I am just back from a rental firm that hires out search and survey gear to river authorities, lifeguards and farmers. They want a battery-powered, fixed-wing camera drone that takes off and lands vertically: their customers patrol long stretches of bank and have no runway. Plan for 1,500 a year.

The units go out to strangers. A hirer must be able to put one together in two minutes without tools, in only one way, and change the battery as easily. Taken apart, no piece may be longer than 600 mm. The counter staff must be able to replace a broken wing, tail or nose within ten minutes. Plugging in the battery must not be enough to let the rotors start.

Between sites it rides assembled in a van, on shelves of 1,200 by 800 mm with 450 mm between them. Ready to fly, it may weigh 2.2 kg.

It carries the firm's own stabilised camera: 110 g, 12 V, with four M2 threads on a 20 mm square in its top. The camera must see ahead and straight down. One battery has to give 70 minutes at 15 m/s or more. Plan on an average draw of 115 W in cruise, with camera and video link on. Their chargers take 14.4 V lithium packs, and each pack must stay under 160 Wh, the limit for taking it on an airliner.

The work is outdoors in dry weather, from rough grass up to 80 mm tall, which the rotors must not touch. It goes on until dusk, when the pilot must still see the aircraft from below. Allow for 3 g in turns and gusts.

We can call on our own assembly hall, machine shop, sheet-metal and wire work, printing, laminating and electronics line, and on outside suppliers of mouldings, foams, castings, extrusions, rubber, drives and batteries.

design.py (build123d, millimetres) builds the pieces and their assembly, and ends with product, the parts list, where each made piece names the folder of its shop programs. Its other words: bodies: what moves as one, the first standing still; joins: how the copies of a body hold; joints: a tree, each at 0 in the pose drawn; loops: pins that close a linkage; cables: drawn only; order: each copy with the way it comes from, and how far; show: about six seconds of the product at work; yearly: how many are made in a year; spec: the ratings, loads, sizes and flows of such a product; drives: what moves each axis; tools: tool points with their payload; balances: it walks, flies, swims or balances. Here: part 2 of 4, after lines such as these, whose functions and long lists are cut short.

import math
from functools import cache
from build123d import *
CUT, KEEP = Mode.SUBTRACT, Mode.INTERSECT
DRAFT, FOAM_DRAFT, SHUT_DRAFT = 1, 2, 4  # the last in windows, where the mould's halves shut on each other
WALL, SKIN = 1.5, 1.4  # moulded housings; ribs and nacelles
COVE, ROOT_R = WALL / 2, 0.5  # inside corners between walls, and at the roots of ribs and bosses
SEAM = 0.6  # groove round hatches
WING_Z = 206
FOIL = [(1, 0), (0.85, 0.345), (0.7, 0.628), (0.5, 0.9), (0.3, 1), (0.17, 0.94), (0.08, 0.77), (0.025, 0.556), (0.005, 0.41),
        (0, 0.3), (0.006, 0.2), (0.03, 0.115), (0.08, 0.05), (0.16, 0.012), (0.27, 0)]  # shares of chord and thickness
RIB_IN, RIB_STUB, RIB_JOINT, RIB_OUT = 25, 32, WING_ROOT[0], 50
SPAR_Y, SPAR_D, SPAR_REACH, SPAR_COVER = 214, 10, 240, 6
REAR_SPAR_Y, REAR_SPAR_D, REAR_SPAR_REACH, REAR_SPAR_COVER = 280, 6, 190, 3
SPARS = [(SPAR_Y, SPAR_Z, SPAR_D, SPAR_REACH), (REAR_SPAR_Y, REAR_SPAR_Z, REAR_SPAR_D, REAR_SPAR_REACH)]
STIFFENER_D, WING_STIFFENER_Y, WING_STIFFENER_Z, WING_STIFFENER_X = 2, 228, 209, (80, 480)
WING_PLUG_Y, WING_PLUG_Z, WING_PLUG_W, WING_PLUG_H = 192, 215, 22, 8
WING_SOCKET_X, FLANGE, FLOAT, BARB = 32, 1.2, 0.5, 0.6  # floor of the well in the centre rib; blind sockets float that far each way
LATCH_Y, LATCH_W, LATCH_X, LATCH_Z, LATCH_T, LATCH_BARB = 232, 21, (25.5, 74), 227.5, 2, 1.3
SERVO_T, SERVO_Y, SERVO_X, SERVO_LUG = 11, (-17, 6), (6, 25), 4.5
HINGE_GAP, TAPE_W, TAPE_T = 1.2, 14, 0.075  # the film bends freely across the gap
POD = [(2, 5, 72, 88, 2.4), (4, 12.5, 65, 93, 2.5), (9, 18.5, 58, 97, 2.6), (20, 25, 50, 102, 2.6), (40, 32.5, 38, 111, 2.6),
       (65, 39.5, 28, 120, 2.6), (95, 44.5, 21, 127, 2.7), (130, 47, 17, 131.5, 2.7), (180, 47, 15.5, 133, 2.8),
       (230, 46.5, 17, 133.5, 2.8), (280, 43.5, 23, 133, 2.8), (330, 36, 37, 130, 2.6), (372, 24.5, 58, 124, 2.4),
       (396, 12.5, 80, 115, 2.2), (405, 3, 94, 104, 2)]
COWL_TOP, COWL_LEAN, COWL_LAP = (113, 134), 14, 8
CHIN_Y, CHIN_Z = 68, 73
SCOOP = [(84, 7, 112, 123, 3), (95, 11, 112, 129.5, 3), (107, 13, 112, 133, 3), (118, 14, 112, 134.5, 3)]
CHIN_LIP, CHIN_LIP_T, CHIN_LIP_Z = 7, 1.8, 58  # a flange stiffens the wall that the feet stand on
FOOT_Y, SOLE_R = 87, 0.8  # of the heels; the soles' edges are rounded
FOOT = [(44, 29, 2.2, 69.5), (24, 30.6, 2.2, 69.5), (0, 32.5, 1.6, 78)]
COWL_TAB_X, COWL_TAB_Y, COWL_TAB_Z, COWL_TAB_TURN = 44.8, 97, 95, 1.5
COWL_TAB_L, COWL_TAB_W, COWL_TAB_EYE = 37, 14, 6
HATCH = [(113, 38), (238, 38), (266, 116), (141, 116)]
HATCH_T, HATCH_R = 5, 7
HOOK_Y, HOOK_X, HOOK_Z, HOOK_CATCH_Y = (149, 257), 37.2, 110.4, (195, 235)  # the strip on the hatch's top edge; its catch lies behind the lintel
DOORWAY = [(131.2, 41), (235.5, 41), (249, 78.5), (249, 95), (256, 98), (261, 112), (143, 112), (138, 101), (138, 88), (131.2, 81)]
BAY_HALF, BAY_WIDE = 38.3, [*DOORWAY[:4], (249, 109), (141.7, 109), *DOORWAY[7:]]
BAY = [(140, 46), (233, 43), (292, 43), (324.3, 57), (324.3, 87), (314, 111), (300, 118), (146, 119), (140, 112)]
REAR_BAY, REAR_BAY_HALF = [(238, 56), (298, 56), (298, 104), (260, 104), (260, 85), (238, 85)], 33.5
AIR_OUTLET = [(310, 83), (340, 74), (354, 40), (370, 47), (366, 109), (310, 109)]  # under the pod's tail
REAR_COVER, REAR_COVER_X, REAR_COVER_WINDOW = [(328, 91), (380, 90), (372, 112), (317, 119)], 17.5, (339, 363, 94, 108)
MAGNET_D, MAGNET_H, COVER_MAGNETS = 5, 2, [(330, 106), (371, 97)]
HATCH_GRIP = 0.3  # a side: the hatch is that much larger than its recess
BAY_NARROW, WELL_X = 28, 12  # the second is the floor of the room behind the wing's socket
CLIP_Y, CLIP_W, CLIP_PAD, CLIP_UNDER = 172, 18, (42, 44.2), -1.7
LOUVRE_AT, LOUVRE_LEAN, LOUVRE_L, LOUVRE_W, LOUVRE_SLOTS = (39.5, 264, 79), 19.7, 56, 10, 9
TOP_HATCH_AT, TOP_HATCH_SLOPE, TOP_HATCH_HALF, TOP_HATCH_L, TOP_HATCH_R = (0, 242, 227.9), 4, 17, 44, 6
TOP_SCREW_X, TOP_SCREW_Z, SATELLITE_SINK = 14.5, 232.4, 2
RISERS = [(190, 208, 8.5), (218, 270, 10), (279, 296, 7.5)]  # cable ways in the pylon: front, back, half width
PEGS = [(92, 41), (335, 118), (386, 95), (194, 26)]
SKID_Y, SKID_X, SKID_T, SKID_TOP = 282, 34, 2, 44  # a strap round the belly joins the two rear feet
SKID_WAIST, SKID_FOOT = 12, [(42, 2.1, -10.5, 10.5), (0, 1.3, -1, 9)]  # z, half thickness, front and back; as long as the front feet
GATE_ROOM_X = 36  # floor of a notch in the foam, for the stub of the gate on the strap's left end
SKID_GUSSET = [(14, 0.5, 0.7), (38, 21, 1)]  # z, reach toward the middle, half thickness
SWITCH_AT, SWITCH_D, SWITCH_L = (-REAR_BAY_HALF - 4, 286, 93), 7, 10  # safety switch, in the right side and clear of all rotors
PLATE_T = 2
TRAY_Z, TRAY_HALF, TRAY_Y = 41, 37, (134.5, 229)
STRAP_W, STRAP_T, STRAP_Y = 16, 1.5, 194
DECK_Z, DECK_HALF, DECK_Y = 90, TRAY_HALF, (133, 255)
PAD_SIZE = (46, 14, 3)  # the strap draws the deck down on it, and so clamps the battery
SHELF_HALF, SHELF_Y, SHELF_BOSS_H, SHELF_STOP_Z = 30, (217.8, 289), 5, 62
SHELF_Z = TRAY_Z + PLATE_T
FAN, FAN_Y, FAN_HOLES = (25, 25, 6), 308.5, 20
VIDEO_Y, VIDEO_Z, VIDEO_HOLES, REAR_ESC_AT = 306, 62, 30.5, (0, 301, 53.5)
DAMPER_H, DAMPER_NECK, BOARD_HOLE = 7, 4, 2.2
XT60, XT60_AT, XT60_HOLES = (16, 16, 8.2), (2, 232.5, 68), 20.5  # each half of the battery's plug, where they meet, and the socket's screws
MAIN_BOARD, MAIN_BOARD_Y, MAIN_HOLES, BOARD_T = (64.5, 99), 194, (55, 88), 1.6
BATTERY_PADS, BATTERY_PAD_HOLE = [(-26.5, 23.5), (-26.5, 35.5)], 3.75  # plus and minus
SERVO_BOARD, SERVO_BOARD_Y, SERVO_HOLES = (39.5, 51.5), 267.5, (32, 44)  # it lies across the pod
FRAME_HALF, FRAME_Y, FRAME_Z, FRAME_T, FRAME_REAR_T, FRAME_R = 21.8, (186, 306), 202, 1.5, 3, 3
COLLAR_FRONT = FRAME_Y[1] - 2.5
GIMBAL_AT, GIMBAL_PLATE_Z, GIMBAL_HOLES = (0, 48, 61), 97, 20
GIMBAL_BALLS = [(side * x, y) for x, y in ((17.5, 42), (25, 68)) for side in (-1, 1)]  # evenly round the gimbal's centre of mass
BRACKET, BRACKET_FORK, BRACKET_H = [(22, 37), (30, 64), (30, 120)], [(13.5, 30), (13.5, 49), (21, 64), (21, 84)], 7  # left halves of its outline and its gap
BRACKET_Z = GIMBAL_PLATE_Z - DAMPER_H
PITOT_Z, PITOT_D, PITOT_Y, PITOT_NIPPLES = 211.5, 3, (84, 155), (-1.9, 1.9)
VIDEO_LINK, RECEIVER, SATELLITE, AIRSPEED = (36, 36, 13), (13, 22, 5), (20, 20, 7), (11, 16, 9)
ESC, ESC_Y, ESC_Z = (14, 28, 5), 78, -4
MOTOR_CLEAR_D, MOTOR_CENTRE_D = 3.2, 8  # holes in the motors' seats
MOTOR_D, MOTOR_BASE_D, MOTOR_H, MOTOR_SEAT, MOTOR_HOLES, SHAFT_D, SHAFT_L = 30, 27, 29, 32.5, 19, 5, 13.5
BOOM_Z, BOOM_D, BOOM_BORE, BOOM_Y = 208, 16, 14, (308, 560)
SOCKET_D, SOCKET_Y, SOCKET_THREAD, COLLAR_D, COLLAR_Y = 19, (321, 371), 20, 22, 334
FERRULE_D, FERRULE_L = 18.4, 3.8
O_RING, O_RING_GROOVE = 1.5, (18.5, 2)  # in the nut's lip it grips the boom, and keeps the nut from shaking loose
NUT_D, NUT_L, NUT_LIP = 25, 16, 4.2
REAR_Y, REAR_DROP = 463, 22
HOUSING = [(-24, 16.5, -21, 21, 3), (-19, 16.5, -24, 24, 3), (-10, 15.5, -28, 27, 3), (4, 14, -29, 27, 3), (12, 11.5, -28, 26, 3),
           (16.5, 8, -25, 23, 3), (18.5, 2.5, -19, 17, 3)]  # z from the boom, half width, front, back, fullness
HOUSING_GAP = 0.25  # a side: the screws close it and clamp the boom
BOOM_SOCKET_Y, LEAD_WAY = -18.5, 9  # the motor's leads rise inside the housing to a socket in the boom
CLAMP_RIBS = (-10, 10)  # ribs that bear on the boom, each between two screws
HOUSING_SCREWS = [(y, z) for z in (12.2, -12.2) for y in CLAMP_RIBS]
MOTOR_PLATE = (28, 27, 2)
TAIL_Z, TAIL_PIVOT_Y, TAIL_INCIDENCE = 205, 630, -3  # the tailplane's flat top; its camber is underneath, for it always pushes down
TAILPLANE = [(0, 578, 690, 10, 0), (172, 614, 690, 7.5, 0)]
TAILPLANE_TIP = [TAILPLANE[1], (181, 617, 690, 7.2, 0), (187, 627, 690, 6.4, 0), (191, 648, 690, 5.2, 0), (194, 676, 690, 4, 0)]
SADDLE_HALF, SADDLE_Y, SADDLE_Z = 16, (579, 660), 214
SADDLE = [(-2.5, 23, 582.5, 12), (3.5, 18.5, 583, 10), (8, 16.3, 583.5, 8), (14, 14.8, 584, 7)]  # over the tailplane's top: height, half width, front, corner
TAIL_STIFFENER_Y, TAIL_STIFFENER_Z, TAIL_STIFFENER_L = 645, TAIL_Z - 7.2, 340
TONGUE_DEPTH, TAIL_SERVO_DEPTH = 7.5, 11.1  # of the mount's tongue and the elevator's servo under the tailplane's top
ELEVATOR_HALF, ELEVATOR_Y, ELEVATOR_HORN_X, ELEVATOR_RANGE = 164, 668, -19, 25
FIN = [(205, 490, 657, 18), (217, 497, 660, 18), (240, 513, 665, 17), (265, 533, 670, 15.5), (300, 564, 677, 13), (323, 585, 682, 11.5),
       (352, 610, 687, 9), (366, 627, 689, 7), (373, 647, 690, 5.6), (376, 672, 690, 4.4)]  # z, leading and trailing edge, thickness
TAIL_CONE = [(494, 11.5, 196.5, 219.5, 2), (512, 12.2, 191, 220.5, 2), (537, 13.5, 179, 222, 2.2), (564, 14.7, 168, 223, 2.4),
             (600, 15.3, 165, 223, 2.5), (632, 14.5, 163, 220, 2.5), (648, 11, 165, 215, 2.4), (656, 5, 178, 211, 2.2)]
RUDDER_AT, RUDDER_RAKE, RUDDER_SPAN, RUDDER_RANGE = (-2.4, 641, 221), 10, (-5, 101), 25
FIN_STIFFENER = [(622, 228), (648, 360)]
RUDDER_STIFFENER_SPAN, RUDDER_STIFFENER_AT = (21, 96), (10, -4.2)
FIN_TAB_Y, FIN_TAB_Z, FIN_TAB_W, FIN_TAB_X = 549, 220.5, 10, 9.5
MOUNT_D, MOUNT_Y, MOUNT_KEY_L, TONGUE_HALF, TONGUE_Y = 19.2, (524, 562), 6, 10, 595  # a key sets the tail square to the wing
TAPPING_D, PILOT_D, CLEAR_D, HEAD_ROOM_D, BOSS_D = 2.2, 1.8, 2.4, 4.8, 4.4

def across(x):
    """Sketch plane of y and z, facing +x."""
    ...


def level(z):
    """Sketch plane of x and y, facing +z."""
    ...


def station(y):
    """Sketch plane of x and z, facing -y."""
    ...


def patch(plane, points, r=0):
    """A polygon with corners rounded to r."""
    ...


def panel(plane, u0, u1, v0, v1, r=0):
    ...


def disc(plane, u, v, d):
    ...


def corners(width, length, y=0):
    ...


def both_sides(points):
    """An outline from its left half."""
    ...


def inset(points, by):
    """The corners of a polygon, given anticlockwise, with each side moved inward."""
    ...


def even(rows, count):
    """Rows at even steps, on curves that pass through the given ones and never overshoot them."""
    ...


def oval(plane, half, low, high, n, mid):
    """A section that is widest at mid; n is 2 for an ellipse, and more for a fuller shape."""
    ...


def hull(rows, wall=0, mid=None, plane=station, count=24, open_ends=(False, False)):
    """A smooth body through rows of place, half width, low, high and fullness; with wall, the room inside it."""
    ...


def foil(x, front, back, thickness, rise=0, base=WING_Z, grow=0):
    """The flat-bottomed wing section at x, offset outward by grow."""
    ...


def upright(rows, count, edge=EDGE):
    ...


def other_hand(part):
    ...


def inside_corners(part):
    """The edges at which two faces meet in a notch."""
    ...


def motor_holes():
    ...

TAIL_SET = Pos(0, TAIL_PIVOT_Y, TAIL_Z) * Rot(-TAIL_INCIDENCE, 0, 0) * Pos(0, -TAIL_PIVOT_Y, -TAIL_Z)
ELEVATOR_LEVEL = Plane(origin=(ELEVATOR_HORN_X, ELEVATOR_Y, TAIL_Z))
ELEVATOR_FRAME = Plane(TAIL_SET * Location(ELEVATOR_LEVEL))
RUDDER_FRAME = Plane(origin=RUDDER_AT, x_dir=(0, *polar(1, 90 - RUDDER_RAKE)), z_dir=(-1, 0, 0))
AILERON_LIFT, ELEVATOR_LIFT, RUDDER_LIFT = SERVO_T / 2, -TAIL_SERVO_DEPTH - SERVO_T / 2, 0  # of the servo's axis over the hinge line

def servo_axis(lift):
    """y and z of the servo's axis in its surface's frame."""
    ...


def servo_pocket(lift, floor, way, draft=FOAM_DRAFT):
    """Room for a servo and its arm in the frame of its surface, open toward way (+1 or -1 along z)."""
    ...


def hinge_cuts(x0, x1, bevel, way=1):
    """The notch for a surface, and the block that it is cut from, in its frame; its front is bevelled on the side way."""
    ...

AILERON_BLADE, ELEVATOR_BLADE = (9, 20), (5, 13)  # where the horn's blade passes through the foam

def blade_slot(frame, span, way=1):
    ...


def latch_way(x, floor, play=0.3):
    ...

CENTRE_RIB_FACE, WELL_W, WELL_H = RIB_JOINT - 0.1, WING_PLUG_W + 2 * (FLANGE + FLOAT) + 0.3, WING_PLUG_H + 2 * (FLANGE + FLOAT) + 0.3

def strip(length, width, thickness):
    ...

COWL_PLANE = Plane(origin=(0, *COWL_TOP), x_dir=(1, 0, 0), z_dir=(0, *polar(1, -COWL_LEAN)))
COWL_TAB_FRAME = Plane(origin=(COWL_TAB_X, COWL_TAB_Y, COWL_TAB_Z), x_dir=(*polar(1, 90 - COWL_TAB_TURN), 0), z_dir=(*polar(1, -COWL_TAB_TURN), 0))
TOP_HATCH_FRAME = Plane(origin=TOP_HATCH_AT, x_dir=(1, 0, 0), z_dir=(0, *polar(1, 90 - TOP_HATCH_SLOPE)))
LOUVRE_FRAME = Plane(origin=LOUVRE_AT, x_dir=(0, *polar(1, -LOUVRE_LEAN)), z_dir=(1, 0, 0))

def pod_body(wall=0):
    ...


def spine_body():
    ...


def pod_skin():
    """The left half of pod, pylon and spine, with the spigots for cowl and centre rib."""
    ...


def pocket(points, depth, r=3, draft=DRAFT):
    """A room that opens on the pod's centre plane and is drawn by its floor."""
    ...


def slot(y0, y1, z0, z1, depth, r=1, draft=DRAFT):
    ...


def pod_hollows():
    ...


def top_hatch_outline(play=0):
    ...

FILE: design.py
@cache
def pod_rooms():
    """All that both halves have hollowed from the centre plane."""
    strap = STRAP_Y - STRAP_W / 2 - 1, STRAP_Y + STRAP_W / 2 + 1
    with BuildPart() as seat:  # of the top hatch
        add(TOP_HATCH_FRAME * slot(-TOP_HATCH_L / 2, TOP_HATCH_L / 2, 0, 25, TOP_HATCH_HALF + 0.05, 0.3))
        extrude(top_hatch_outline(0.4), 26, both=True, mode=KEEP)
    with BuildPart() as rooms:
        add([pocket(BAY, BAY_NARROW, 5), pocket(BAY_WIDE, BAY_HALF), pocket(REAR_BAY, REAR_BAY_HALF, draft=SHUT_DRAFT), pocket(AIR_OUTLET, 12, draft=SHUT_DRAFT), slot(150, 298, 112, 124, 20, 4)])
        add(pod_hollows())
        add(slot(DECK_Y[0] - 0.2, DECK_Y[1] + 0.2, DECK_Z, DECK_Z + PLATE_T, DECK_HALF + 0.1, 0.3))
        add(slot(TRAY_Y[1], SHELF_Y[1] + 0.2, SHELF_Z, SHELF_Z + WALL + 0.1, SHELF_HALF + 0.1, 0.3))
        add(slot(SHELF_Y[1] - 2, VIDEO_Y + VIDEO_LINK[1] / 2 + 0.2, SHELF_Z, VIDEO_Z, VIDEO_LINK[0] / 2 + 0.3, 0.3))
        add(slot(FAN_Y - FAN[1] / 2 + 1.5, FAN_Y + FAN[1] / 2 - 1.5, 20, SHELF_Z + 3, FAN[0] / 2 - 1, draft=SHUT_DRAFT))  # the fan blows out under the belly
        add([slot(*strap, TRAY_Z - STRAP_T - 1, TRAY_Z + 3, BAY_HALF - 0.1), slot(*strap, TRAY_Z - 0.8, DECK_Z + PLATE_T + STRAP_T + 1, TRAY_HALF + STRAP_T + 1)])
        add(slot(85, BRACKET[-1][1] + 0.2, BRACKET_Z - BRACKET_H, BRACKET_Z, BRACKET[-1][0] + 0.1, 0.3))
        add([slot(75, 144, 55, 86, 22, 4), slot(90, 146, 98, 116, 16, 4)])  # cooling air, under and over the gimbal's bracket
        add([slot(y0, y1, 112, FRAME_Z + 3, half) for y0, y1, half in RISERS])
        add(pocket([(FRAME_Y[0] - 0.2, FRAME_Z), (FRAME_Y[1] + 0.2, FRAME_Z), (FRAME_Y[1] + 0.2, 217.2), (226, 225.2), (202, 225.2), (FRAME_Y[0] - 0.2, 221)], FRAME_HALF + 0.1, 0.5))
        add(TOP_HATCH_FRAME * slot(6 - TOP_HATCH_L / 2, TOP_HATCH_L / 2 - 6, -12, 3, TOP_HATCH_HALF - 3.5))
        add(slot(TOP_HATCH_AT[1] - BOSS_D / 2 - 0.3, TOP_HATCH_AT[1] + BOSS_D / 2 + 0.3, 215, TOP_SCREW_Z, TOP_HATCH_HALF))
        add(seat.part)
        add(slot(160, FRAME_Y[0] + 2, PITOT_Z - 5, PITOT_Z + 7, AIRSPEED[2] / 2))
        extrude(disc(station(130), 0, PITOT_Z, PITOT_SPIGOT[0] + 0.1), -32)
        extrude(disc(station(COLLAR_FRONT - 0.5), 0, BOOM_Z, COLLAR_D + 0.3), COLLAR_FRONT - COLLAR_Y - 0.7)
        extrude(disc(station(COLLAR_Y), 0, BOOM_Z, SOCKET_D + 0.1), -40)
    return rooms.part


@cache
def skid_band(play=0):
    """The room outside the belly that the skid's strap takes."""
    waist, end = SKID_WAIST / 2 + play, SKID_WAIST + 2.5 + play
    with BuildPart() as band:
        extrude(patch(level(SKID_TOP + play), [(0, SKID_Y - waist), (45, SKID_Y - end), (45, SKID_Y + end), (0, SKID_Y + waist), (-45, SKID_Y + end), (-45, SKID_Y - end)]), -30, taper=DRAFT)
        add(pod_body(SKID_T), mode=CUT)
    return band.part


def tab_outline(plane, play=0):
    return panel(plane, -COWL_TAB_EYE - play, COWL_TAB_L - COWL_TAB_EYE + play, -COWL_TAB_W / 2 - play, COWL_TAB_W / 2 + play, 4)


def louvre_outline(plane, play):
    return panel(plane, -LOUVRE_W / 2 - play, LOUVRE_W / 2 + play, -LOUVRE_L / 2 - play, LOUVRE_L / 2 + play, 1.5)


@cache
def pod_half():
    """What the two halves have in common, on the left side."""
    with BuildPart() as half:
        add(pod_skin())
        add(pod_rooms(), mode=CUT)
        extrude([disc(across(FRAME_HALF - 1), y, z, d + 0.3) for y, z, d, _ in SPARS], 22, taper=-DRAFT, mode=CUT)
        extrude(panel(across(WELL_X), WING_PLUG_Y - WING_PLUG_W / 2 - 0.8, SPAR_Y, WING_PLUG_Z - WELL_H / 2, WING_PLUG_Z + WELL_H / 2, 2), RIB_IN + 1 - WELL_X, taper=-SHUT_DRAFT, mode=CUT)
        extrude([latch_way(RIB_IN, LATCH_Z - 5.6, 2), panel(across(RIB_IN), WING_PLUG_Y - WELL_W / 2 - 1.5, SPAR_Y + SPAR_D / 2 + 3, WING_Z + 0.5, WING_Z + 30),
                 panel(across(RIB_IN), REAR_SPAR_Y - REAR_SPAR_D, REAR_SPAR_Y + REAR_SPAR_D, WING_Z + 0.5, WING_Z + 30)], 20, taper=-DRAFT, mode=CUT)
        extrude(tab_outline(COWL_TAB_FRAME, 0.2), 6, taper=-5, mode=CUT)
        extrude(panel(across(37), 85, 103, COWL_TAB_Z - 4, COWL_TAB_Z + 4, 1), 12, taper=-FOAM_DRAFT, mode=CUT)  # for the cowl's screw rib
        extrude(louvre_outline(LOUVRE_FRAME, 0.1), 10, taper=-FOAM_DRAFT, mode=CUT)
        extrude(louvre_outline(LOUVRE_FRAME.offset(1), -1.5), -15, taper=DRAFT, mode=CUT)
        add(skid_band(0.15), mode=CUT)
    return half.part


@cache
def hatch_recess(depth, grow=0):
    with BuildPart() as recess:
        extrude(patch(across(25), inset(HATCH, -grow), HATCH_R + grow), 26, taper=-FOAM_DRAFT)
        add(pod_body(depth), mode=CUT)
    return recess.part


def clip_way(x, play):
    return panel(across(x), CLIP_Y - CLIP_W / 2 - play, CLIP_Y + CLIP_W / 2 + play, 34 - play, TRAY_Z + 3 + play, 1)


def door_room():
    return pocket(inset(DOORWAY, -0.05), BAY_HALF)


@cache
def door_step():
    """The doorway's outer part, with the slots for the deck, which slides out, and for the hatch's clip."""
    with BuildPart() as step:
        extrude(patch(across(BAY_HALF - 3), inset(DOORWAY, -0.2), 3), 15, taper=-DRAFT)
        extrude(panel(across(DECK_HALF - 1), DECK_Y[0] - 0.2, DECK_Y[1] + 0.2, DECK_Z - 0.05, DECK_Z + PLATE_T + 0.05, 0.3), 12, taper=-DRAFT)
        extrude(clip_way(BAY_NARROW, -0.3), 22, taper=-SHUT_DRAFT)
    return step.part


@cache
def make_left_pod_half():
    with BuildPart() as half:
        add(pod_half())
        add(door_room(), mode=CUT)
        add(hatch_recess(HATCH_T), mode=CUT)
        add(door_step(), mode=CUT)
        extrude([disc(across(0), y, z, 8) for y, z in PEGS], 5, taper=8, mode=CUT)
        extrude(patch(across(REAR_COVER_X), REAR_COVER, 5), 30, taper=-FOAM_DRAFT, mode=CUT)
        extrude(panel(across(5), *REAR_COVER_WINDOW, 1), REAR_COVER_X, taper=-DRAFT, mode=CUT)
        extrude([disc(across(REAR_COVER_X + 1), y, z, MAGNET_D + 0.1) for y, z in COVER_MAGNETS], -MAGNET_H - 1, mode=CUT)
        extrude(panel(across(GATE_ROOM_X), SKID_Y - 2.5, SKID_Y + 2.5, SKID_TOP - 1, SKID_TOP + 1, 0.5), 8, taper=-FOAM_DRAFT, mode=CUT)
    return half.part


@cache
def make_right_pod_half():
    with BuildPart() as half:
        add(other_hand(pod_half()))
        extrude([disc(across(0), y, z, 7.8) for y, z in PEGS], 4.5, taper=8)
        extrude(disc(across(SWITCH_AT[0]), *SWITCH_AT[1:], 16), -10, taper=-15, mode=CUT)
        extrude(disc(across(1 - REAR_BAY_HALF), *SWITCH_AT[1:], SWITCH_D + 0.1), -8, taper=-DRAFT, mode=CUT)
    return half.part


@cache
def make_side_hatch():
    with BuildPart() as seam:
        extrude(patch(across(25), inset(HATCH, -2), HATCH_R + 2), 26)
        extrude(patch(across(25), inset(HATCH, SEAM), HATCH_R - SEAM), 26, mode=CUT)
        add(pod_body(WALL), mode=CUT)
    with BuildPart() as hatch:
        add(hatch_recess(HATCH_T - 0.1, HATCH_GRIP))
        add(pod_body(), mode=KEEP)
        add(seam.part, mode=CUT)
        extrude(clip_way(CLIP_PAD[0], 0.1), 10, taper=-DRAFT, mode=CUT)
        extrude(panel(across(30), CLIP_Y - 6.2, CLIP_Y + 6.2, 30, TRAY_Z + 0.1, 0.5), 14, taper=-DRAFT, mode=CUT)
        extrude(panel(across(28), *HOOK_Y, HOOK_Z + 0.2, 125), 20, taper=-DRAFT, mode=CUT)
        extrude(panel(across(TRAY_HALF + STRAP_T + 0.2), STRAP_Y - STRAP_W / 2 - 1, STRAP_Y + STRAP_W / 2 + 1, 30, 50), -8, taper=-DRAFT, mode=CUT)  # for the strap
    return hatch.part


@cache
def make_hatch_hook():
    """Glued on the hatch's top edge; it goes in first, and the hatch swings down about it."""
    tip = BAY_NARROW - 0.1
    with BuildPart() as hook:
        extrude([panel(level(HOOK_Z), HOOK_X - 1, 45, *HOOK_Y), panel(level(HOOK_Z), tip - WALL, 45, *HOOK_CATCH_Y, 1)], WALL)
        extrude(panel(level(HOOK_Z), HOOK_X, 45, *HOOK_Y), HATCH[2][1] - HOOK_Z, taper=DRAFT)
        extrude(panel(level(HOOK_Z + WALL), tip - WALL, tip, HOOK_CATCH_Y[0] + 1, HOOK_CATCH_Y[1] - 1), 2.5, taper=5)
        add(pod_body(), mode=KEEP)
    return hook.part


@cache
def make_rear_cover():
    """Held by two magnets; it carries the control receiver."""
    with BuildPart() as cover:
        extrude(patch(across(REAR_COVER_X), inset(REAR_COVER, 0.1), 4.9), 25, taper=0.6)
        add(pod_body(), mode=KEEP)
        extrude([disc(across(REAR_COVER_X), y, z, MAGNET_D + 0.1) for y, z in COVER_MAGNETS], MAGNET_H, mode=CUT)
    return cover.part


def make_hatch_clip():
    """A pad on the hatch's lower edge, and an arm whose barb rises into the battery tray. Origin: the tray's underside, on the centre plane."""
    with BuildPart() as clip:
        extrude(panel(level(CLIP_UNDER), *CLIP_PAD, -CLIP_W / 2, CLIP_W / 2, 0.6), 4.6, taper=DRAFT)
        extrude(panel(level(CLIP_UNDER), *CLIP_PAD, -CLIP_W / 2, CLIP_W / 2, 0.6), -5, taper=DRAFT)
        extrude(panel(level(CLIP_UNDER), 23, 43, -6, 6, 1), 1.6)
        extrude(patch(station(-5), [(23.2, -0.1), (26.4, 1.2), (27.6, 1.2), (28.9, -0.1)]), -10)
    return clip.part


@cache
def make_top_hatch():
    """Screwed to the centre frame, with no magnet near; it carries the satellite receiver and its compass."""
    y, half = TOP_HATCH_AT[1], SATELLITE[0] / 2 + 0.3
    with BuildPart() as notch:
        extrude(panel(level(TOP_SCREW_Z), TOP_SCREW_X - HEAD_ROOM_D / 2, 25, y - HEAD_ROOM_D / 2, y + HEAD_ROOM_D / 2, 2.3), 8, taper=-5)
        extrude(panel(level(TOP_SCREW_Z - 6), TOP_SCREW_X - CLEAR_D / 2, 25, y - CLEAR_D / 2, y + CLEAR_D / 2, 1.1), 7, taper=-DRAFT)
        mirror(about=Plane.YZ)
    with BuildPart() as hatch:
        extrude(top_hatch_outline(), 14, taper=5)
        add(spine_body(), mode=KEEP)
        extrude(panel(TOP_HATCH_FRAME.offset(SATELLITE_SINK), -half, half, -half, half, 1), -5, taper=-5, mode=CUT)
        add(notch.part, mode=CUT)
    return hatch.part


@cache
def chin_opening():
    with BuildPart() as chin:
        extrude(patch(across(0), [(-30, 0), (CHIN_Y, 0), (CHIN_Y, CHIN_Z - 1.5), (-30, CHIN_Z + 2.5)], 10), 60, both=True)
    return chin.part


def cowl_rooms(wall):
    return [pod_body(wall), hull(SCOOP, wall, count=6, open_ends=(False, True))]


COWL_RIM = COWL_PLANE.offset(-0.1)


def on_rim(y):
    """y and z of the cowl's leaning rim."""
    return y, COWL_RIM.origin.Z + (y - COWL_RIM.origin.Y) / math.tan(math.radians(COWL_LEAN))


@cache
def cowl_moulding():
    back = FOOT_Y + 4
    with BuildPart() as foot:  # thickest at its heel, so that it draws forward; above the heel it runs out in the rim
        loft([patch(level(z), [(x - half + 0.35, front), (x + half - 0.35, front), (x + half, back), (x - half, back)]) for z, x, half, front in FOOT], ruled=True)
        extrude(patch(across(0), [(FOOT_Y, 0), on_rim(FOOT_Y), on_rim(back), (60, 50), (60, 0.45)]), 60, both=True, mode=KEEP)
        fillet(foot.faces().sort_by(Axis.Z)[0].edges().sort_by(Axis.Y)[:3], SOLE_R)
    with BuildPart() as lip:
        _, half, low, high, fullness = POD[5]
        extrude(panel(station(CHIN_Y), -50, 50, 20, CHIN_LIP_Z), -CHIN_LIP_T)
        extrude(Face(oval(station(CHIN_Y - 1), half - CHIN_LIP, low + CHIN_LIP, high, fullness, None)), 5, dir=(0, 1, 0), mode=CUT)
        add(pod_body(WALL / 2), mode=KEEP)
    with BuildPart() as pad:  # seat of the tab, and a rib behind it for the screw
        loft([panel(COWL_TAB_FRAME.offset(d), u, 14, -v, v) for d, u, v in ((0, -7, COWL_TAB_W / 2), (-8, -18, COWL_TAB_W / 2 + 2))], ruled=True)
    with BuildPart() as rib:
        loft([panel(station(y), 39.8 + (y - COWL_TAB_Y) * 0.03, 43, COWL_TAB_Z - v, COWL_TAB_Z + v) for y, v in ((76, 2.7), (112, 2.2))], ruled=True)
        add(pod_body(WALL / 2), mode=KEEP)
    with BuildPart() as cowl:
        add([pod_body(), hull(SCOOP, count=6), pad.part, other_hand(pad.part)])
        split(bisect_by=COWL_RIM, keep=Keep.BOTTOM)
        add([foot.part, other_hand(foot.part)])
        for room in cowl_rooms(WALL):
            add(room, mode=CUT)
        add([r.split(COWL_RIM, Keep.BOTTOM) for r in (rib.part, other_hand(rib.part))])
        add(lip.part)
        add(chin_opening(), mode=CUT)
    return cowl.part


@cache
def make_nose_cowl():
    with BuildPart() as cowl:
        add(cowl_moulding())
        with BuildPart(mode=CUT):
            extrude(disc(COWL_TAB_FRAME.offset(1), 0, 0, PILOT_D), -8)
            mirror(about=Plane.YZ)
    return cowl.part


def make_cowl_tab():
    """Glued into the pod and screwed to the cowl. Origin: the screw, on its underside."""
    with BuildPart() as tab:
        extrude(tab_outline(level(0)), WALL, taper=3)
        extrude(panel(level(WALL), 12, 25, -4, 4, 3.5), 0.7, taper=20)
        extrude(disc(level(-1), 0, 0, CLEAR_D), 4, mode=CUT)
    return tab.part


def make_louvre():
    pitch = (LOUVRE_L - 3) / LOUVRE_SLOTS
    with BuildPart() as louvre:
        extrude(louvre_outline(level(0), 0), 2.5, taper=DRAFT)
        with BuildSketch():
            with GridLocations(1, pitch, 1, LOUVRE_SLOTS):
                RectangleRounded(LOUVRE_W - 3, pitch - 2.4, 0.6)
        extrude(amount=3, mode=CUT)
    return louvre.part


@cache
def make_skid():
    """Two rear feet on a strap that is glued into the belly."""
    with BuildPart() as feet:
        loft([panel(level(z), SKID_X - half, SKID_X + half, SKID_Y + front, SKID_Y + back, 0.9 * half) for z, half, front, back in SKID_FOOT], ruled=True)
        loft([panel(level(z), SKID_X - reach, SKID_X, SKID_Y + 1 - half, SKID_Y + 1 + half) for z, reach, half in SKID_GUSSET])
        mirror(about=Plane.YZ)
        add(pod_body(SKID_T / 2), mode=CUT)
    with BuildPart() as skid:
        add(skid_band())
        add(pod_body(), mode=KEEP)
        add(feet.part)
    return skid.part


@cache
def frame_posts():
    """For the top hatch's screws."""
    y = TOP_HATCH_AT[1]
    with BuildPart() as posts:
        extrude(disc(level(TOP_SCREW_Z), TOP_SCREW_X, y, BOSS_D - 0.4), FRAME_Z + 1 - TOP_SCREW_Z, taper=-0.55)
        extrude(panel(level(220), TOP_SCREW_X, FRAME_HALF - 1.3, y - 0.5, y + 0.5), FRAME_Z + 1 - 220, taper=-0.55)
        split(bisect_by=TOP_HATCH_FRAME, keep=Keep.BOTTOM)
        mirror(about=Plane.YZ)
    return posts.part


@cache
def frame_moulding():
    y0, y1 = FRAME_Y
    with BuildPart() as frame:
        extrude(panel(level(BOOM_Z), -FRAME_HALF, FRAME_HALF, y0, y1, FRAME_R), 18, taper=0.6)
        extrude(panel(level(BOOM_Z), -FRAME_HALF, FRAME_HALF, y0, y1, FRAME_R), FRAME_Z - BOOM_Z, taper=0.6)
        fillet(frame.edges().group_by(Axis.Z)[0], COVE + WALL)
        extrude(patch(across(0), [(y0 - 5, 195), (y1 + 5, 195), (y1 + 5, 216.5), (225, 225), (206, 225), (204, 210), (y0 - 5, 210)]), 30, both=True, mode=KEEP)
        add(frame_room(), mode=CUT)
        add(frame_posts())
        fillet(inside_corners(frame).filter_by(lambda edge: edge.bounding_box().min.Z < FRAME_Z + 2 * WALL), COVE)
        extrude(disc(station(COLLAR_FRONT), 0, BOOM_Z, COLLAR_D), COLLAR_FRONT - COLLAR_Y)
        extrude([disc(level(TOP_SCREW_Z), side * TOP_SCREW_X, TOP_HATCH_AT[1], PILOT_D) for side in (-1, 1)], -11, mode=CUT)
        extrude([panel(level(FRAME_Z - 1), -8, 8, u, v, 2) for u, v in (RISERS[0][:2], (228, RISERS[1][1]), (RISERS[2][0], y1 - FRAME_REAR_T - 0.2))], 4, mode=CUT)
        add(frame_bore(), mode=CUT)
    return frame.part


SPAR_PLAY = 0.2


@cache
def make_centre_frame():
    """A tray that takes both spars and the boom's socket."""
    with BuildPart() as frame:
        add(frame_moulding())
        extrude([disc(across(0), y, z, d + SPAR_PLAY) for y, z, d, _ in SPARS], 30, both=True, mode=CUT)
    return frame.part


@cache
def frame_room():
    with BuildPart() as room:
        extrude(panel(level(FRAME_Z + WALL), FRAME_T + 0.2 - FRAME_HALF, FRAME_HALF - FRAME_T - 0.2, FRAME_Y[0] + FRAME_T, FRAME_Y[1] - FRAME_REAR_T, FRAME_R - FRAME_T), 30, taper=-0.6)
    return room.part


# The key turns the boom true before the pins meet or the nut catches
KEY_W, KEY_L, KEY_POINT, NOTCH_L = 3, 11.5, 3, 14
TAIL_PLUG_D, TAIL_PLUG_FLAT, TAIL_SOCKET_SEAT = 10, 4, BOOM_Y[0] - 1.5


def tail_outline(plane, grow=0):
    """Of the tail's socket: round, with a flat toward the plane's y."""
    r, flat = TAIL_PLUG_D / 2 + grow, TAIL_PLUG_FLAT + grow
    x = math.sqrt(r * r - flat * flat)
    return plane * Face(Wire([Edge.make_three_point_arc((-x, flat), (0, -r), (x, flat)), Edge.make_line((x, flat), (-x, flat))]))


@cache
def frame_bore():
    tip = BOOM_Y[0] + KEY_L
    with BuildPart() as key:
        extrude(panel(station(TAIL_SOCKET_SEAT), -KEY_W / 2 - 0.1, KEY_W / 2 + 0.1, BOOM_Z + BOOM_BORE / 2 + 0.1, BOOM_Z + BOOM_D), TAIL_SOCKET_SEAT - tip, taper=0.55)
        extrude(patch(level(BOOM_Z), both_sides([(0.4, tip), (KEY_W / 2 + 0.1, tip - KEY_POINT), (KEY_W, FRAME_Y[1])])), BOOM_D, mode=KEEP)
    with BuildPart() as bore:
        extrude(disc(station(SOCKET_Y[0]), 0, BOOM_Z, SOCKET_D + 0.2), -30, taper=-0.55)
        extrude(disc(station(TAIL_SOCKET_SEAT), 0, BOOM_Z, BOOM_D + 0.3), TAIL_SOCKET_SEAT - SOCKET_Y[0] - 1, taper=-0.55)
        add(key.part, mode=CUT)
        extrude(tail_outline(Plane(origin=(0, FRAME_Y[1] - FRAME_REAR_T - 0.3, BOOM_Z), x_dir=(1, 0, 0), z_dir=(0, 1, 0)), FLOAT), FRAME_REAR_T + 2, taper=-0.55)
    return bore.part


PLATE_R = 3
# Outline, windows, and holes with their diameters; the hatch clip catches in the tray's second window
TRAY = (both_sides([(TRAY_HALF, y) for y in TRAY_Y]), [(-29, -4, 141, 184), (4, 29, 141, 184), (-29, -4, 192, 221), (4, 29, 192, 221)], {})
DAMPERS = corners(*MAIN_HOLES, MAIN_BOARD_Y)
DECK = (both_sides([(DECK_HALF, y) for y in DECK_Y]), [(-21, 21, 139, 151), (-30, 30, 157, 184), (-30, 30, 204, 232), (-21, 21, 238, 249)], {DAMPER_NECK: DAMPERS})
GIMBAL_SCREWS = corners(GIMBAL_HOLES, GIMBAL_HOLES, GIMBAL_AT[1])
GIMBAL_PLATE = (both_sides([(12, 33.5), (21.5, 39), (30.5, 68), (27, 73)]), [(-6, 6, 43, 68)], {BOARD_HOLE: GIMBAL_SCREWS, DAMPER_NECK: GIMBAL_BALLS})


def plate(outline, windows, holes):
    with BuildPart() as sheet:
        extrude(patch(level(0), outline, PLATE_R), PLATE_T)
        extrude([*(panel(level(0), *window, PLATE_R) for window in windows), *(disc(level(0), x, y, d) for d, places in holes.items() for x, y in places)], PLATE_T, mode=CUT)
    return sheet.part


def make_battery_tray():
    return plate(*TRAY)


def make_board_deck():
    return plate(*DECK)


def make_battery_pad():
    return strip(*PAD_SIZE)


SHELF_SCREWS, VIDEO_SCREWS = corners(*SERVO_HOLES[::-1], SERVO_BOARD_Y), corners(VIDEO_HOLES, VIDEO_HOLES, VIDEO_Y)
XT60_SCREWS = [(XT60_AT[1] + side * XT60_HOLES / 2, XT60_AT[2]) for side in (-1, 1)]
SHELF_TONGUE, SHELF_BARB = (12, 22, TRAY_Y[1] - 1, TRAY_Y[1] + 17), 0.8


@cache
def shelf_moulding():
    floor, (x, y, z), (u0, u1, v0, v1) = SHELF_Z + WALL, XT60_AT, SHELF_TONGUE
    half, end, duct = VIDEO_LINK[0] / 2, VIDEO_Y + VIDEO_LINK[1] / 2, FAN[0] / 2 + ROOT_R + 0.1
    stop, bracket = SHELF_Y[0], (x - 0.25, x + 2.25)
    with BuildSketch(level(floor)) as walls:
        # The battery's stop, and the socket's bracket with its gusset
        add([panel(Plane.XY, -25, bracket[1], stop, stop + WALL + 0.2), panel(Plane.XY, *bracket, stop, y + 13.5), panel(Plane.XY, x - 12, bracket[1], y + 13.3 - WALL, y + 13.5)])
        # The fan's duct: the video link is its roof, and the speed controller lies across it
        add([*(panel(Plane.XY, side * duct, side * (duct + WALL + 0.1), VIDEO_SCREWS[0][1], VIDEO_SCREWS[1][1]) for side in (-1, 1)),
             panel(Plane.XY, -VIDEO_HOLES / 2, VIDEO_HOLES / 2, FAN_Y + duct, FAN_Y + duct + WALL), *(disc(Plane.XY, u, v, BOSS_D + 0.3) for u, v in VIDEO_SCREWS)])
        fillet(walls.vertices(), COVE)
    with BuildPart() as shelf:
        extrude(panel(level(SHELF_Z), -SHELF_HALF - 1, SHELF_HALF + 1, stop - 1, end + 1), WALL)
        extrude(walls.sketch, z + XT60[2] / 2 - floor, taper=0.55)
        extrude([disc(level(floor + SHELF_BOSS_H), u, v, BOSS_D) for u, v in SHELF_SCREWS], -SHELF_BOSS_H, taper=-0.55)
        fillet(inside_corners(shelf), ROOT_R)
        extrude([panel(level(SHELF_STOP_Z), -SHELF_HALF, bracket[0] + 0.3, stop - 1, y + 15), panel(level(VIDEO_Z), -half, half, SHELF_Y[1] - 2, end)], 15, taper=-0.55, mode=CUT)
        extrude(patch(level(SHELF_Z), both_sides([(SHELF_HALF, stop - 0.3), (SHELF_HALF, SHELF_Y[1]), (half, SHELF_Y[1]), (half, end)]), 1.5), 40, mode=KEEP)
        extrude([panel(level(SHELF_Z), *window, 3) for window in ((-16, 16, 252, 283), (-25, -3, 223, 241))], WALL, mode=CUT)
        # A springy tongue, whose barb drops behind the tray
        extrude([panel(level(SHELF_Z), *cut) for cut in ((u0 - 1.5, u0, v0 - 1.5, v1), (u1, u1 + 1.5, v0 - 1.5, v1), (u0, u1, v0 - 1.5, v0))], WALL, mode=CUT)
        extrude(patch(across(u0), [(TRAY_Y[1] + dy, SHELF_Z - dz) for dy, dz in ((0.1, 0), (0.6, SHELF_BARB), (1.6, SHELF_BARB), (4, 0))]), u1 - u0)
        # Notches for the socket and the speed controller, and the fan's outlet and pegs
        extrude(panel(level(z - XT60[2] / 2 - 0.2), x - 1, x + 3, y - XT60[1] / 2 - 0.1, y + XT60[1] / 2 + 0.1), 10, taper=-0.55, mode=CUT)
        extrude(panel(level(REAR_ESC_AT[2]), -half, half, REAR_ESC_AT[1] - ESC[0] / 2 - 0.1, REAR_ESC_AT[1] + ESC[0] / 2 + 0.1), 12, taper=-0.55, mode=CUT)
        with BuildSketch(level(SHELF_Z).shift_origin((0, FAN_Y, SHELF_Z))):
            Circle(FAN[0] / 2 - 1)
            Rectangle(FAN[0], WALL, mode=CUT)
            Rectangle(WALL, FAN[1], mode=CUT)
        extrude(amount=WALL, mode=CUT)
        extrude([disc(level(floor), u, v, 2.6) for u, v in corners(FAN_HOLES, FAN_HOLES, FAN_Y)], 2.5)
        for places, top in ((SHELF_SCREWS, floor + SHELF_BOSS_H), (VIDEO_SCREWS, VIDEO_Z)):
            extrude([disc(level(top), u, v, PILOT_D) for u, v in places], -SHELF_BOSS_H - WALL, taper=0.55, mode=CUT)
        extrude([disc(level(SHELF_Z), u, v, CLEAR_D) for u, v in VIDEO_SCREWS], VIDEO_Z - SHELF_Z - SHELF_BOSS_H - 2 * WALL, taper=DRAFT, mode=CUT)  # the tall bosses are cored from below
    return shelf.part


@cache
def make_board_shelf():
    """It carries the battery's socket, the expansion board, and the fan with what it cools; with the battery out it slides forward, and leaves by the doorway."""
    with BuildPart() as shelf:
        add(shelf_moulding())
        extrude([disc(across(XT60_AT[0] - 1), y, z, BOARD_HOLE) for y, z in XT60_SCREWS], 4, mode=CUT)
    return shelf.part


@cache
def make_gimbal_bracket():
    """A ribbed fork, glued between the pod's halves; the gimbal's plate floats on it on four balls."""
    outline = both_sides(BRACKET)
    with BuildPart() as bracket:
        extrude(patch(level(BRACKET_Z), outline, 3), -BRACKET_H, taper=-0.55)
        fillet(bracket.edges().group_by(Axis.Z)[-1], COVE + WALL)
        extrude(patch(level(BRACKET_Z - WALL), inset(outline, WALL), 1.5), -BRACKET_H, taper=-0.55, mode=CUT)
        extrude(panel(level(BRACKET_Z - WALL), -BRACKET[-1][0] + 0.5, BRACKET[-1][0] - 0.5, 92, 93.2), WALL - BRACKET_H, taper=0.55)
        fillet(inside_corners(bracket), COVE)
        extrude(patch(level(BRACKET_Z), both_sides(BRACKET_FORK), 2), -BRACKET_H, taper=-SHUT_DRAFT, mode=CUT)
        extrude([panel(level(BRACKET_Z), -18, 18, 98, 113, 3), *(disc(level(BRACKET_Z), x, y, DAMPER_NECK) for x, y in GIMBAL_BALLS)], -WALL, mode=CUT)
    return bracket.part


def make_gimbal_plate():
    return plate(*GIMBAL_PLATE)


BOARD_R = 3


def board(size, holes):
    with BuildPart() as laminate:
        with BuildSketch():
            RectangleRounded(*size, BOARD_R)
            with GridLocations(*holes, 2, 2):
                Circle(BOARD_HOLE / 2, mode=CUT)
        extrude(amount=BOARD_T)
    return laminate.part

def make_flight_controller():
    with BuildPart() as controller:
        add(board(MAIN_BOARD, MAIN_HOLES))
        extrude([disc(level(0), x, y, BATTERY_PAD_HOLE) for x, y in BATTERY_PADS], BOARD_T, mode=CUT)
    return controller.part


def make_expansion_board():
    return board(SERVO_BOARD, SERVO_HOLES)


def turned(profile):
    """A round piece from its half section: radius, height."""
    with BuildPart() as part:
        revolve(patch(Plane.XZ, profile), Axis.Z)
    return part.part


PITOT_SPIGOT, PITOT_CONE = (10, 12), [(9, 0), (9, 2), (6.5, 12), (4.6, 24), (2.4, 46)]  # diameter and length; radius, and height over the spine's face
PITOT_BORE, HOSE_BORE, HOSE_DEPTH = PITOT_D + 0.05, 6, 25


def make_pitot_cone():
    r, foot = PITOT_SPIGOT[0] / 2, -PITOT_SPIGOT[1]
    hose, point = foot + HOSE_DEPTH, (HOSE_BORE - PITOT_BORE) / 2 / math.tan(math.radians(70))
    return turned([(HOSE_BORE / 2, hose), (HOSE_BORE / 2, foot), (r - 0.5, foot), (r, foot + 0.5), (r, 0), *PITOT_CONE, (PITOT_BORE / 2, PITOT_CONE[-1][1]), (PITOT_BORE / 2, hose + point)])


# ---------------------------------------------------------------- boom and tail

SOCKET_L, SOCKET_NOSE, SOCKET_RELIEF = SOCKET_Y[1] - SOCKET_Y[0], 7, 2.5
SOCKET_BORE, SOCKET_RELIEF_D, SOCKET_CHAMFERS = BOOM_D + 0.1, SOCKET_THREAD - 1.4, (0.4, 0.7, 0.3)  # tail, thread, mouth


def make_boom_socket():
    """Glued into the centre frame; its nose has a thread M20 x 1."""
    r, t, b, relief, neck, (tail, nose, mouth) = SOCKET_D / 2, SOCKET_THREAD / 2, SOCKET_BORE / 2, SOCKET_RELIEF_D / 2, SOCKET_L - SOCKET_NOSE, SOCKET_CHAMFERS
    return turned([(b, 0), (r - tail, 0), (r, tail), (r, neck - SOCKET_RELIEF), (relief, neck - SOCKET_RELIEF), (relief, neck), (t, neck),
                   (t, SOCKET_L - nose), (t - nose, SOCKET_L), (b + mouth, SOCKET_L), (b, SOCKET_L - mouth)])


def make_boom_ferrule():
    """Glued on the boom; the nut draws it against the socket."""
    return turned([(SOCKET_BORE / 2, 0), (FERRULE_D / 2, 0), (FERRULE_D / 2, FERRULE_L), (SOCKET_BORE / 2, FERRULE_L)])


NUT_THREAD, NUT_HOLE, NUT_RELIEF_D, NUT_CHAMFERS = 8, BOOM_D + 0.4, SOCKET_THREAD + 0.2, (0.5, 2)
NUT_FLUTES, FLUTE_D, FLUTE_DEPTH, FLUTE_Z = 12, 3, 0.7, 4
FLUTE_CIRCLE = NUT_D / 2 + FLUTE_D / 2 - FLUTE_DEPTH


def make_boom_nut():
    r, t, relief, lip, (front, rear) = NUT_D / 2, SOCKET_THREAD / 2, NUT_RELIEF_D / 2, NUT_L - NUT_LIP, NUT_CHAMFERS
    with BuildPart() as nut:
        add(turned([(t, 0), (r - front, 0), (r, front), (r, NUT_L - rear), (r - rear, NUT_L), (NUT_HOLE / 2, NUT_L), (NUT_HOLE / 2, lip), (relief, lip), (relief, NUT_THREAD), (t, NUT_THREAD)]))
        extrude(disc(level(NUT_L - NUT_LIP / 2), 0, 0, O_RING_GROOVE[0]), O_RING_GROOVE[1] / 2, both=True, mode=CUT)
        with BuildSketch(level(FLUTE_Z)):
            with PolarLocations(FLUTE_CIRCLE, NUT_FLUTES):
                Circle(FLUTE_D / 2)
        extrude(amount=NUT_L, mode=CUT)
    return nut.part


@cache
def housing_body(wall=0):
    return hull(HOUSING, wall, plane=level, count=18, open_ends=(True, False))


@cache
def housing_bores():
    with BuildPart() as bores:
        extrude(disc(station(0), 0, 0, BOOM_D), 60, both=True)
    return bores.part


@cache
def housing_head_rooms():
    with BuildPart() as rooms:
        extrude([disc(across(-HOUSING_GAP - WALL), y, z, HEAD_ROOM_D) for y, z in HOUSING_SCREWS], -20, taper=-0.6)
    return rooms.part


def housing_half(boss_d):
    """The left half, about the point where the motor's axis crosses the boom's."""
    seat, top = -REAR_DROP, HOUSING_SCREWS[0][1]
    with BuildSketch(across(0)) as saddles:
        add([*(panel(Plane.XY, y - 0.7, y + 0.7, -top, top) for y in CLAMP_RIBS), *(disc(Plane.XY, y, z, boss_d) for y, z in HOUSING_SCREWS)])
        fillet(saddles.vertices().filter_by_position(Axis.Y, 1 - top, top - 1), 1)
    with BuildPart() as fittings:  # ledges for the motor plate, saddles for the boom, bosses
        for z0, z1 in ((HOUSING[0][0] + 0.4, seat - 0.15), (seat + MOTOR_PLATE[2] + 0.15, seat + MOTOR_PLATE[2] + 1.3)):
            extrude(panel(across(0), -35, 35, z0, z1), 20, taper=-0.55)
        extrude(disc(level(seat - 5), 0, 0, MOTOR_BASE_D + 0.6), 10, mode=CUT)
        extrude(panel(level(seat - 5), -LEAD_WAY / 2, LEAD_WAY / 2, -35, 0), 10, mode=CUT)
        extrude(panel(across(MOTOR_PLATE[0] / 2), -7, 7, seat - 0.5, seat + MOTOR_PLATE[2] + 0.5), 4, taper=-0.55)  # the halves grip the plate's edges
        extrude(saddles.sketch, 20, taper=-0.6)
        add(housing_body(WALL / 2), mode=KEEP)
    with BuildPart() as half:
        add(housing_body())
        add(housing_body(WALL), mode=CUT)
        add(fittings.part)
        split(bisect_by=across(HOUSING_GAP))
        fillet(inside_corners(half).filter_by_position(Axis.Z, seat + MOTOR_PLATE[2] + 1, HOUSING[-1][0] - WALL - 0.2), ROOT_R)
        fillet(inside_corners(half).filter_by_position(Axis.Z, seat - 0.5, seat + MOTOR_PLATE[2] + 0.5).sort_by(SortBy.LENGTH)[-4:], ROOT_R)  # beside the plate's seat
        add(housing_bores(), mode=CUT)
    return half.part


BOOM_PEG_D = 3


@cache
def make_left_motor_housing():
    with BuildPart() as housing:
        add(housing_half(BOSS_D - 0.3))
        extrude(disc(across(BOOM_D / 2 - 1.5), 0, 0, BOOM_PEG_D - 0.2), 6.8, taper=-0.55)  # keys it to the boom
        extrude([disc(across(0), y, z, PILOT_D) for y, z in HOUSING_SCREWS], 8.5, mode=CUT)
    return housing.part


@cache
def make_right_motor_housing():
    with BuildPart() as housing:
        add(other_hand(housing_half(HEAD_ROOM_D + 2.2)))
        add(housing_head_rooms(), mode=CUT)
        extrude([disc(across(0), y, z, CLEAR_D) for y, z in HOUSING_SCREWS], -3, mode=CUT)
    return housing.part


MOTOR_PLATE_R = 6


def make_motor_plate():
    with BuildPart() as sheet:
        with BuildSketch():
            RectangleRounded(*MOTOR_PLATE[:2], MOTOR_PLATE_R)
            Circle(MOTOR_CENTRE_D / 2, mode=CUT)
            with Locations(*motor_holes()):
                Circle(MOTOR_CLEAR_D / 2, mode=CUT)
        extrude(amount=MOTOR_PLATE[2])
    return sheet.part


@cache
def mount_bore():
    with BuildPart() as bore:
        extrude(disc(station(BOOM_Y[1]), 0, BOOM_Z, BOOM_D + 0.2), BOOM_Y[1] - MOUNT_Y[0] + 15, taper=-0.5)
        extrude(panel(station(BOOM_Y[1]), -KEY_W / 2, KEY_W / 2, BOOM_Z + BOOM_BORE / 2 - 0.5, BOOM_Z + BOOM_D), MOUNT_KEY_L, taper=0.55, mode=CUT)
        extrude(disc(station(BOOM_Y[1] - 1), 0, BOOM_Z, BOOM_BORE - 2), -3)
    return bore.part


def under_tailplane(y, depth):
    """The height at y of a plane that lies depth under the tailplane's top."""
    angle = math.radians(TAIL_INCIDENCE)
    return TAIL_Z + (TAIL_PIVOT_Y - y) * math.tan(angle) - depth / math.cos(angle)


TONGUE = [*((y, BOOM_Z - BOOM_BORE / 2) for y in (MOUNT_Y[1] - 6, MOUNT_Y[1])), *((y, under_tailplane(y, TONGUE_DEPTH)) for y in (SADDLE_Y[0] - 2, TONGUE_Y))]


@cache
def mount_moulding():
    with BuildPart() as mount:
        extrude(disc(station(MOUNT_Y[0]), 0, BOOM_Z, MOUNT_D), MOUNT_Y[0] - MOUNT_Y[1])
        extrude(patch(across(0), [*((y, z + 0.05) for y, z in TONGUE), *((y, z - 2) for y, z in TONGUE[::-1])]), TONGUE_HALF, both=True, taper=0.55)
        extrude(panel(across(0), FIN_TAB_Y - 1, FIN_TAB_Y + 1, BOOM_Z, FIN_TAB_Z), 6, both=True, taper=0.55)
        extrude(disc(across(0), FIN_TAB_Y, FIN_TAB_Z, BOSS_D + 0.2), FIN_TAB_X, both=True, taper=0.55)
        add(mount_bore(), mode=CUT)
        extrude([disc(across(x), FIN_TAB_Y, FIN_TAB_Z, PILOT_D) for x in (-FIN_TAB_X, FIN_TAB_X - 7.5)], 7.5, mode=CUT)
    return mount.part


TONGUE_HOLE_Y, TONGUE_HOLE_D = 570, 6  # for the elevator servo's lead


@cache
def make_tail_mount():
    """A sleeve on the boom, with a tongue under the tailplane and a cross boss for the fin's tabs."""
    with BuildPart() as mount:
        add(mount_moulding())
        extrude(disc(level(TONGUE[1][1] + 1), 0, TONGUE_HOLE_Y, TONGUE_HOLE_D), -8, mode=CUT)
    return mount.part


@cache
def tail_cone():
    return hull(TAIL_CONE, mid=BOOM_Z, count=22)


@cache
def boom_bed():
    """The room for boom and mount between fin and fairing."""
    with BuildPart() as bed:
        extrude(disc(station(TAIL_CONE[0][0] - 10), 0, BOOM_Z, BOOM_D + 0.1), -45)
        extrude(disc(station(MOUNT_Y[0] - 0.5), 0, BOOM_Z, MOUNT_D + 0.1), MOUNT_Y[0] - SADDLE_Y[0] - 3)
    return bed.part


@cache
def tail_step(front, back):
    """All that lies above the boom's axis ahead of the tailplane, and behind that above a line from the height front to the height back."""
    with BuildPart() as step:
        lean = abs(front - BOOM_Z) * 0.05
        extrude(patch(across(0), [(470, BOOM_Z), (SADDLE_Y[0] - 0.7 - lean, BOOM_Z), (SADDLE_Y[0] - 0.7, front), (720, back), (720, 400), (470, 400)]), 40, both=True)
    return step.part


TAIL_NOSE_DEPTH = dict(FOIL)[0] * TAILPLANE[0][3]
FIN_STEP, FAIRING_STEP = (SADDLE_Z, SADDLE_Z), [under_tailplane(y, TAIL_NOSE_DEPTH + 1) for y in (SADDLE_Y[0] - 0.7, 720)]


def tongue_seat(depth):
    """Round the tongue's end, in the tailplane's frame."""
    return panel(level(TAIL_Z - depth), -TONGUE_HALF - 0.1, TONGUE_HALF + 0.1, SADDLE_Y[0] - 4, TONGUE_Y + 0.3, 0.3)


@cache
def fairing_pockets():
    """For the mount's tongue, the elevator's servo, and its lead and plug."""
    draft, y = FOAM_DRAFT - TAIL_INCIDENCE, ELEVATOR_Y + servo_axis(ELEVATOR_LIFT)[0]
    with BuildPart() as pockets:
        extrude(TAIL_SET * tongue_seat(TONGUE_DEPTH + 2), TONGUE_DEPTH, taper=-draft)
        extrude(panel(level(TONGUE[2][1] - 2), -TONGUE_HALF - 0.1, TONGUE_HALF + 0.1, MOUNT_Y[1] - 6.3, SADDLE_Y[0], 0.3), 16, taper=-FOAM_DRAFT)
        extrude(panel(level(BOOM_Z - 29), -5.5, 5.5, MOUNT_Y[1] + 1, 608, 2), 32, taper=-FOAM_DRAFT)
        add(ELEVATOR_FRAME * servo_pocket(ELEVATOR_LIFT, SERVO_T / 2, 1, draft))
        extrude(TAIL_SET * panel(level(TAIL_Z - TAIL_SERVO_DEPTH - SERVO_T), -20, -4, y - 22.3, y + 11.2, 1), 16, taper=-draft)  # the servo comes out to the right
    return pockets.part


@cache
def make_tail_fairing():
    with BuildPart() as fairing:
        add(tail_cone())
        for cut in (tail_step(*FAIRING_STEP), TAIL_SET * tailplane_skin(), boom_bed(), fairing_pockets()):
            add(cut, mode=CUT)
    return fairing.part


@cache
def tailplane_skin():
    """The wing's section, upside down."""
    with BuildPart() as skin:
        loft([Face(foil(*row, base=TAIL_Z)) for row in TAILPLANE], ruled=True)
        loft([Face(foil(*row, base=TAIL_Z)) for row in even(TAILPLANE_TIP, 8)])
        mirror(about=level(TAIL_Z), mode=Mode.REPLACE)
        mirror(about=Plane.YZ)
    return skin.part


@cache
def elevator_cuts():
    return hinge_cuts(-ELEVATOR_HALF - ELEVATOR_HORN_X, ELEVATOR_HALF - ELEVATOR_HORN_X, ELEVATOR_RANGE + 2, -1)


@cache
def make_tailplane():
    with BuildPart() as saddle:  # it blends into the fin's foot
        loft([panel(level(TAIL_Z + rise), -half, half, front, SADDLE_Y[1] - rise / 3, r) for rise, half, front, r in SADDLE])
        split(bisect_by=Plane(TAIL_SET.inverse() * Pos(0, 0, SADDLE_Z)), keep=Keep.BOTTOM)
        split(bisect_by=Plane(TAIL_SET.inverse() * Location(RUDDER_FRAME) * Location(across(RUDDER_SPAN[0] - 0.8))), keep=Keep.BOTTOM)
    with BuildPart() as tailplane:
        add([tailplane_skin(), saddle.part])
        split(bisect_by=station(SADDLE_Y[0]), keep=Keep.BOTTOM)
        add(ELEVATOR_LEVEL * elevator_cuts()[0], mode=CUT)
        extrude(panel(level(TAIL_STIFFENER_Z + STIFFENER_D / 2), -TAIL_STIFFENER_L / 2 - 0.5, TAIL_STIFFENER_L / 2 + 0.5, TAIL_STIFFENER_Y - STIFFENER_D / 2, TAIL_STIFFENER_Y + STIFFENER_D / 2),
                -6, taper=-FOAM_DRAFT, mode=CUT)
        extrude(tongue_seat(TONGUE_DEPTH - 0.05), -5, taper=-FOAM_DRAFT, mode=CUT)
    return tailplane.part


@cache
def make_elevator():
    with BuildPart() as elevator:
        add(tailplane_skin())
        add(ELEVATOR_LEVEL * elevator_cuts()[1], mode=KEEP)
        extrude(blade_slot(ELEVATOR_LEVEL, ELEVATOR_BLADE, -1), -10, taper=-DRAFT, mode=CUT)
    return elevator.part


@cache
def fin_skin():
    """The fin with the rebate for the rudder's tape."""
    with BuildPart() as skin:
        add(upright(FIN, 22))
        extrude(panel(RUDDER_FRAME, RUDDER_SPAN[0] - 3, RUDDER_SPAN[1] + 0.2, -TAPE_W / 2 - 0.3, 40), 8, taper=-10, mode=CUT)
    return skin.part


@cache
def rudder_cuts():
    return hinge_cuts(*RUDDER_SPAN, RUDDER_RANGE + 2, -1)


def tab_section(play=0):
    """The fin tab's plate in x and z: it leans with the tail cone."""
    return [(FIN_TAB_X + 3.6, BOOM_Z + 0.2 - play), (FIN_TAB_X - 0.9, FIN_TAB_Z + 5.5 + play)]


FIN_STIFFENER_FRAME = Plane(origin=(-2.5, *FIN_STIFFENER[0]), x_dir=(0, *(b - a for a, b in zip(*FIN_STIFFENER))), z_dir=(-1, 0, 0))
FIN_STIFFENER_L = round(math.dist(*FIN_STIFFENER))


@cache
def fin_pockets():
    """In the right side: servo, its lead and the stiffener."""
    with BuildPart() as pockets:
        add(RUDDER_FRAME * servo_pocket(RUDDER_LIFT, SERVO_T / 2, 1))
        extrude(panel(across(1), 573, 581, BOOM_Z - 1, 243, 1), -20, taper=-FOAM_DRAFT)
        extrude(panel(FIN_STIFFENER_FRAME.offset(-1), -0.5, FIN_STIFFENER_L + 0.5, -1, 1), 8, taper=-FOAM_DRAFT)
    return pockets.part


@cache
def make_fin():
    (x0, z0), (x1, z1) = tab_section(0.3)
    with BuildPart() as fin:
        add([fin_skin(), tail_cone()])
        add(tail_step(*FIN_STEP), mode=KEEP)
        add(boom_bed(), mode=CUT)
        add(RUDDER_FRAME * rudder_cuts()[0], mode=CUT)
        extrude(panel(RUDDER_FRAME.offset(-20), -20, 0, -HINGE_GAP / 2, 70), 40, mode=CUT)
        extrude(panel(across(0), FIN_TAB_Y - 2.8, FIN_TAB_Y + 2.8, BOOM_Z - 5, FIN_TAB_Z + 2.8, 2), 20, both=True, taper=-DRAFT, mode=CUT)
        with BuildPart(mode=CUT):
            extrude(patch(station(FIN_TAB_Y), [(x0, z0), (x1, z1), (20, z1 + 0.5), (20, z0 - 1), (x0, z0 - 1)]), FIN_TAB_W / 2 + 0.2, both=True)
            mirror(about=Plane.YZ)
        add(fin_pockets(), mode=CUT)
        y = servo_axis(RUDDER_LIFT)[0]
        extrude(panel(RUDDER_FRAME.offset(-4), -2, 3.5, y - 11, y + 11, 1), -16, taper=-FOAM_DRAFT, mode=CUT)  # the servo's arm comes out on the left
    return fin.part


@cache
def make_rudder():
    with BuildPart() as rudder:
        add(fin_skin())
        add(RUDDER_FRAME * rudder_cuts()[1], mode=KEEP)
        (low, high), (y, z) = RUDDER_STIFFENER_SPAN, RUDDER_STIFFENER_AT
        extrude(panel(RUDDER_FRAME.offset(z + STIFFENER_D / 2), low - 0.3, high + 0.3, y - STIFFENER_D / 2, y + STIFFENER_D / 2), -6, taper=-FOAM_DRAFT, mode=CUT)
    return rudder.part


def make_fin_tab():
    """Glued to the fin and screwed to the tail mount. Origin: the screw's axis, on the centre plane."""
    (x0, z0), (x1, z1) = ((x, z - FIN_TAB_Z) for x, z in tab_section())
    with BuildPart() as tab:
        extrude(patch(station(0), [(x0, z0), (x0 + WALL, z0), (x1 + WALL, z1), (x1, z1)]), FIN_TAB_W / 2, both=True)
        extrude(disc(across(FIN_TAB_X), 0, 0, 5), 3.5)
        extrude(disc(across(0), 0, 0, CLEAR_D), 20, mode=CUT)
    return tab.part


# ---------------------------------------------------------------- bought parts

def screw(d, length, head_d, head_h, point=0.0):
    """Origin under the head, shank toward -z; with a point it is a cross-recessed tapping screw, else it has a hexagon socket."""
    tip = [(0, -length), (0.2, -length), (d / 2, point - length)] if point else [(0, -length), (0.38 * d, -length), (d / 2, 0.12 * d - length)]
    with BuildPart() as part:
        add(turned([*tip, (d / 2, 0), (head_d / 2, 0), (head_d / 2, 0.3 * head_h), (0.42 * head_d, 0.72 * head_h), (0.27 * head_d, head_h), (0, head_h)]))
        with BuildSketch(level(head_h)):
            if point:
                Rectangle(d, 0.5)
                Rectangle(0.5, d)
            else:
                RegularPolygon(d / 3, 6, major_radius=False)
        extrude(amount=-0.6 * head_h, mode=CUT)
    return part.part
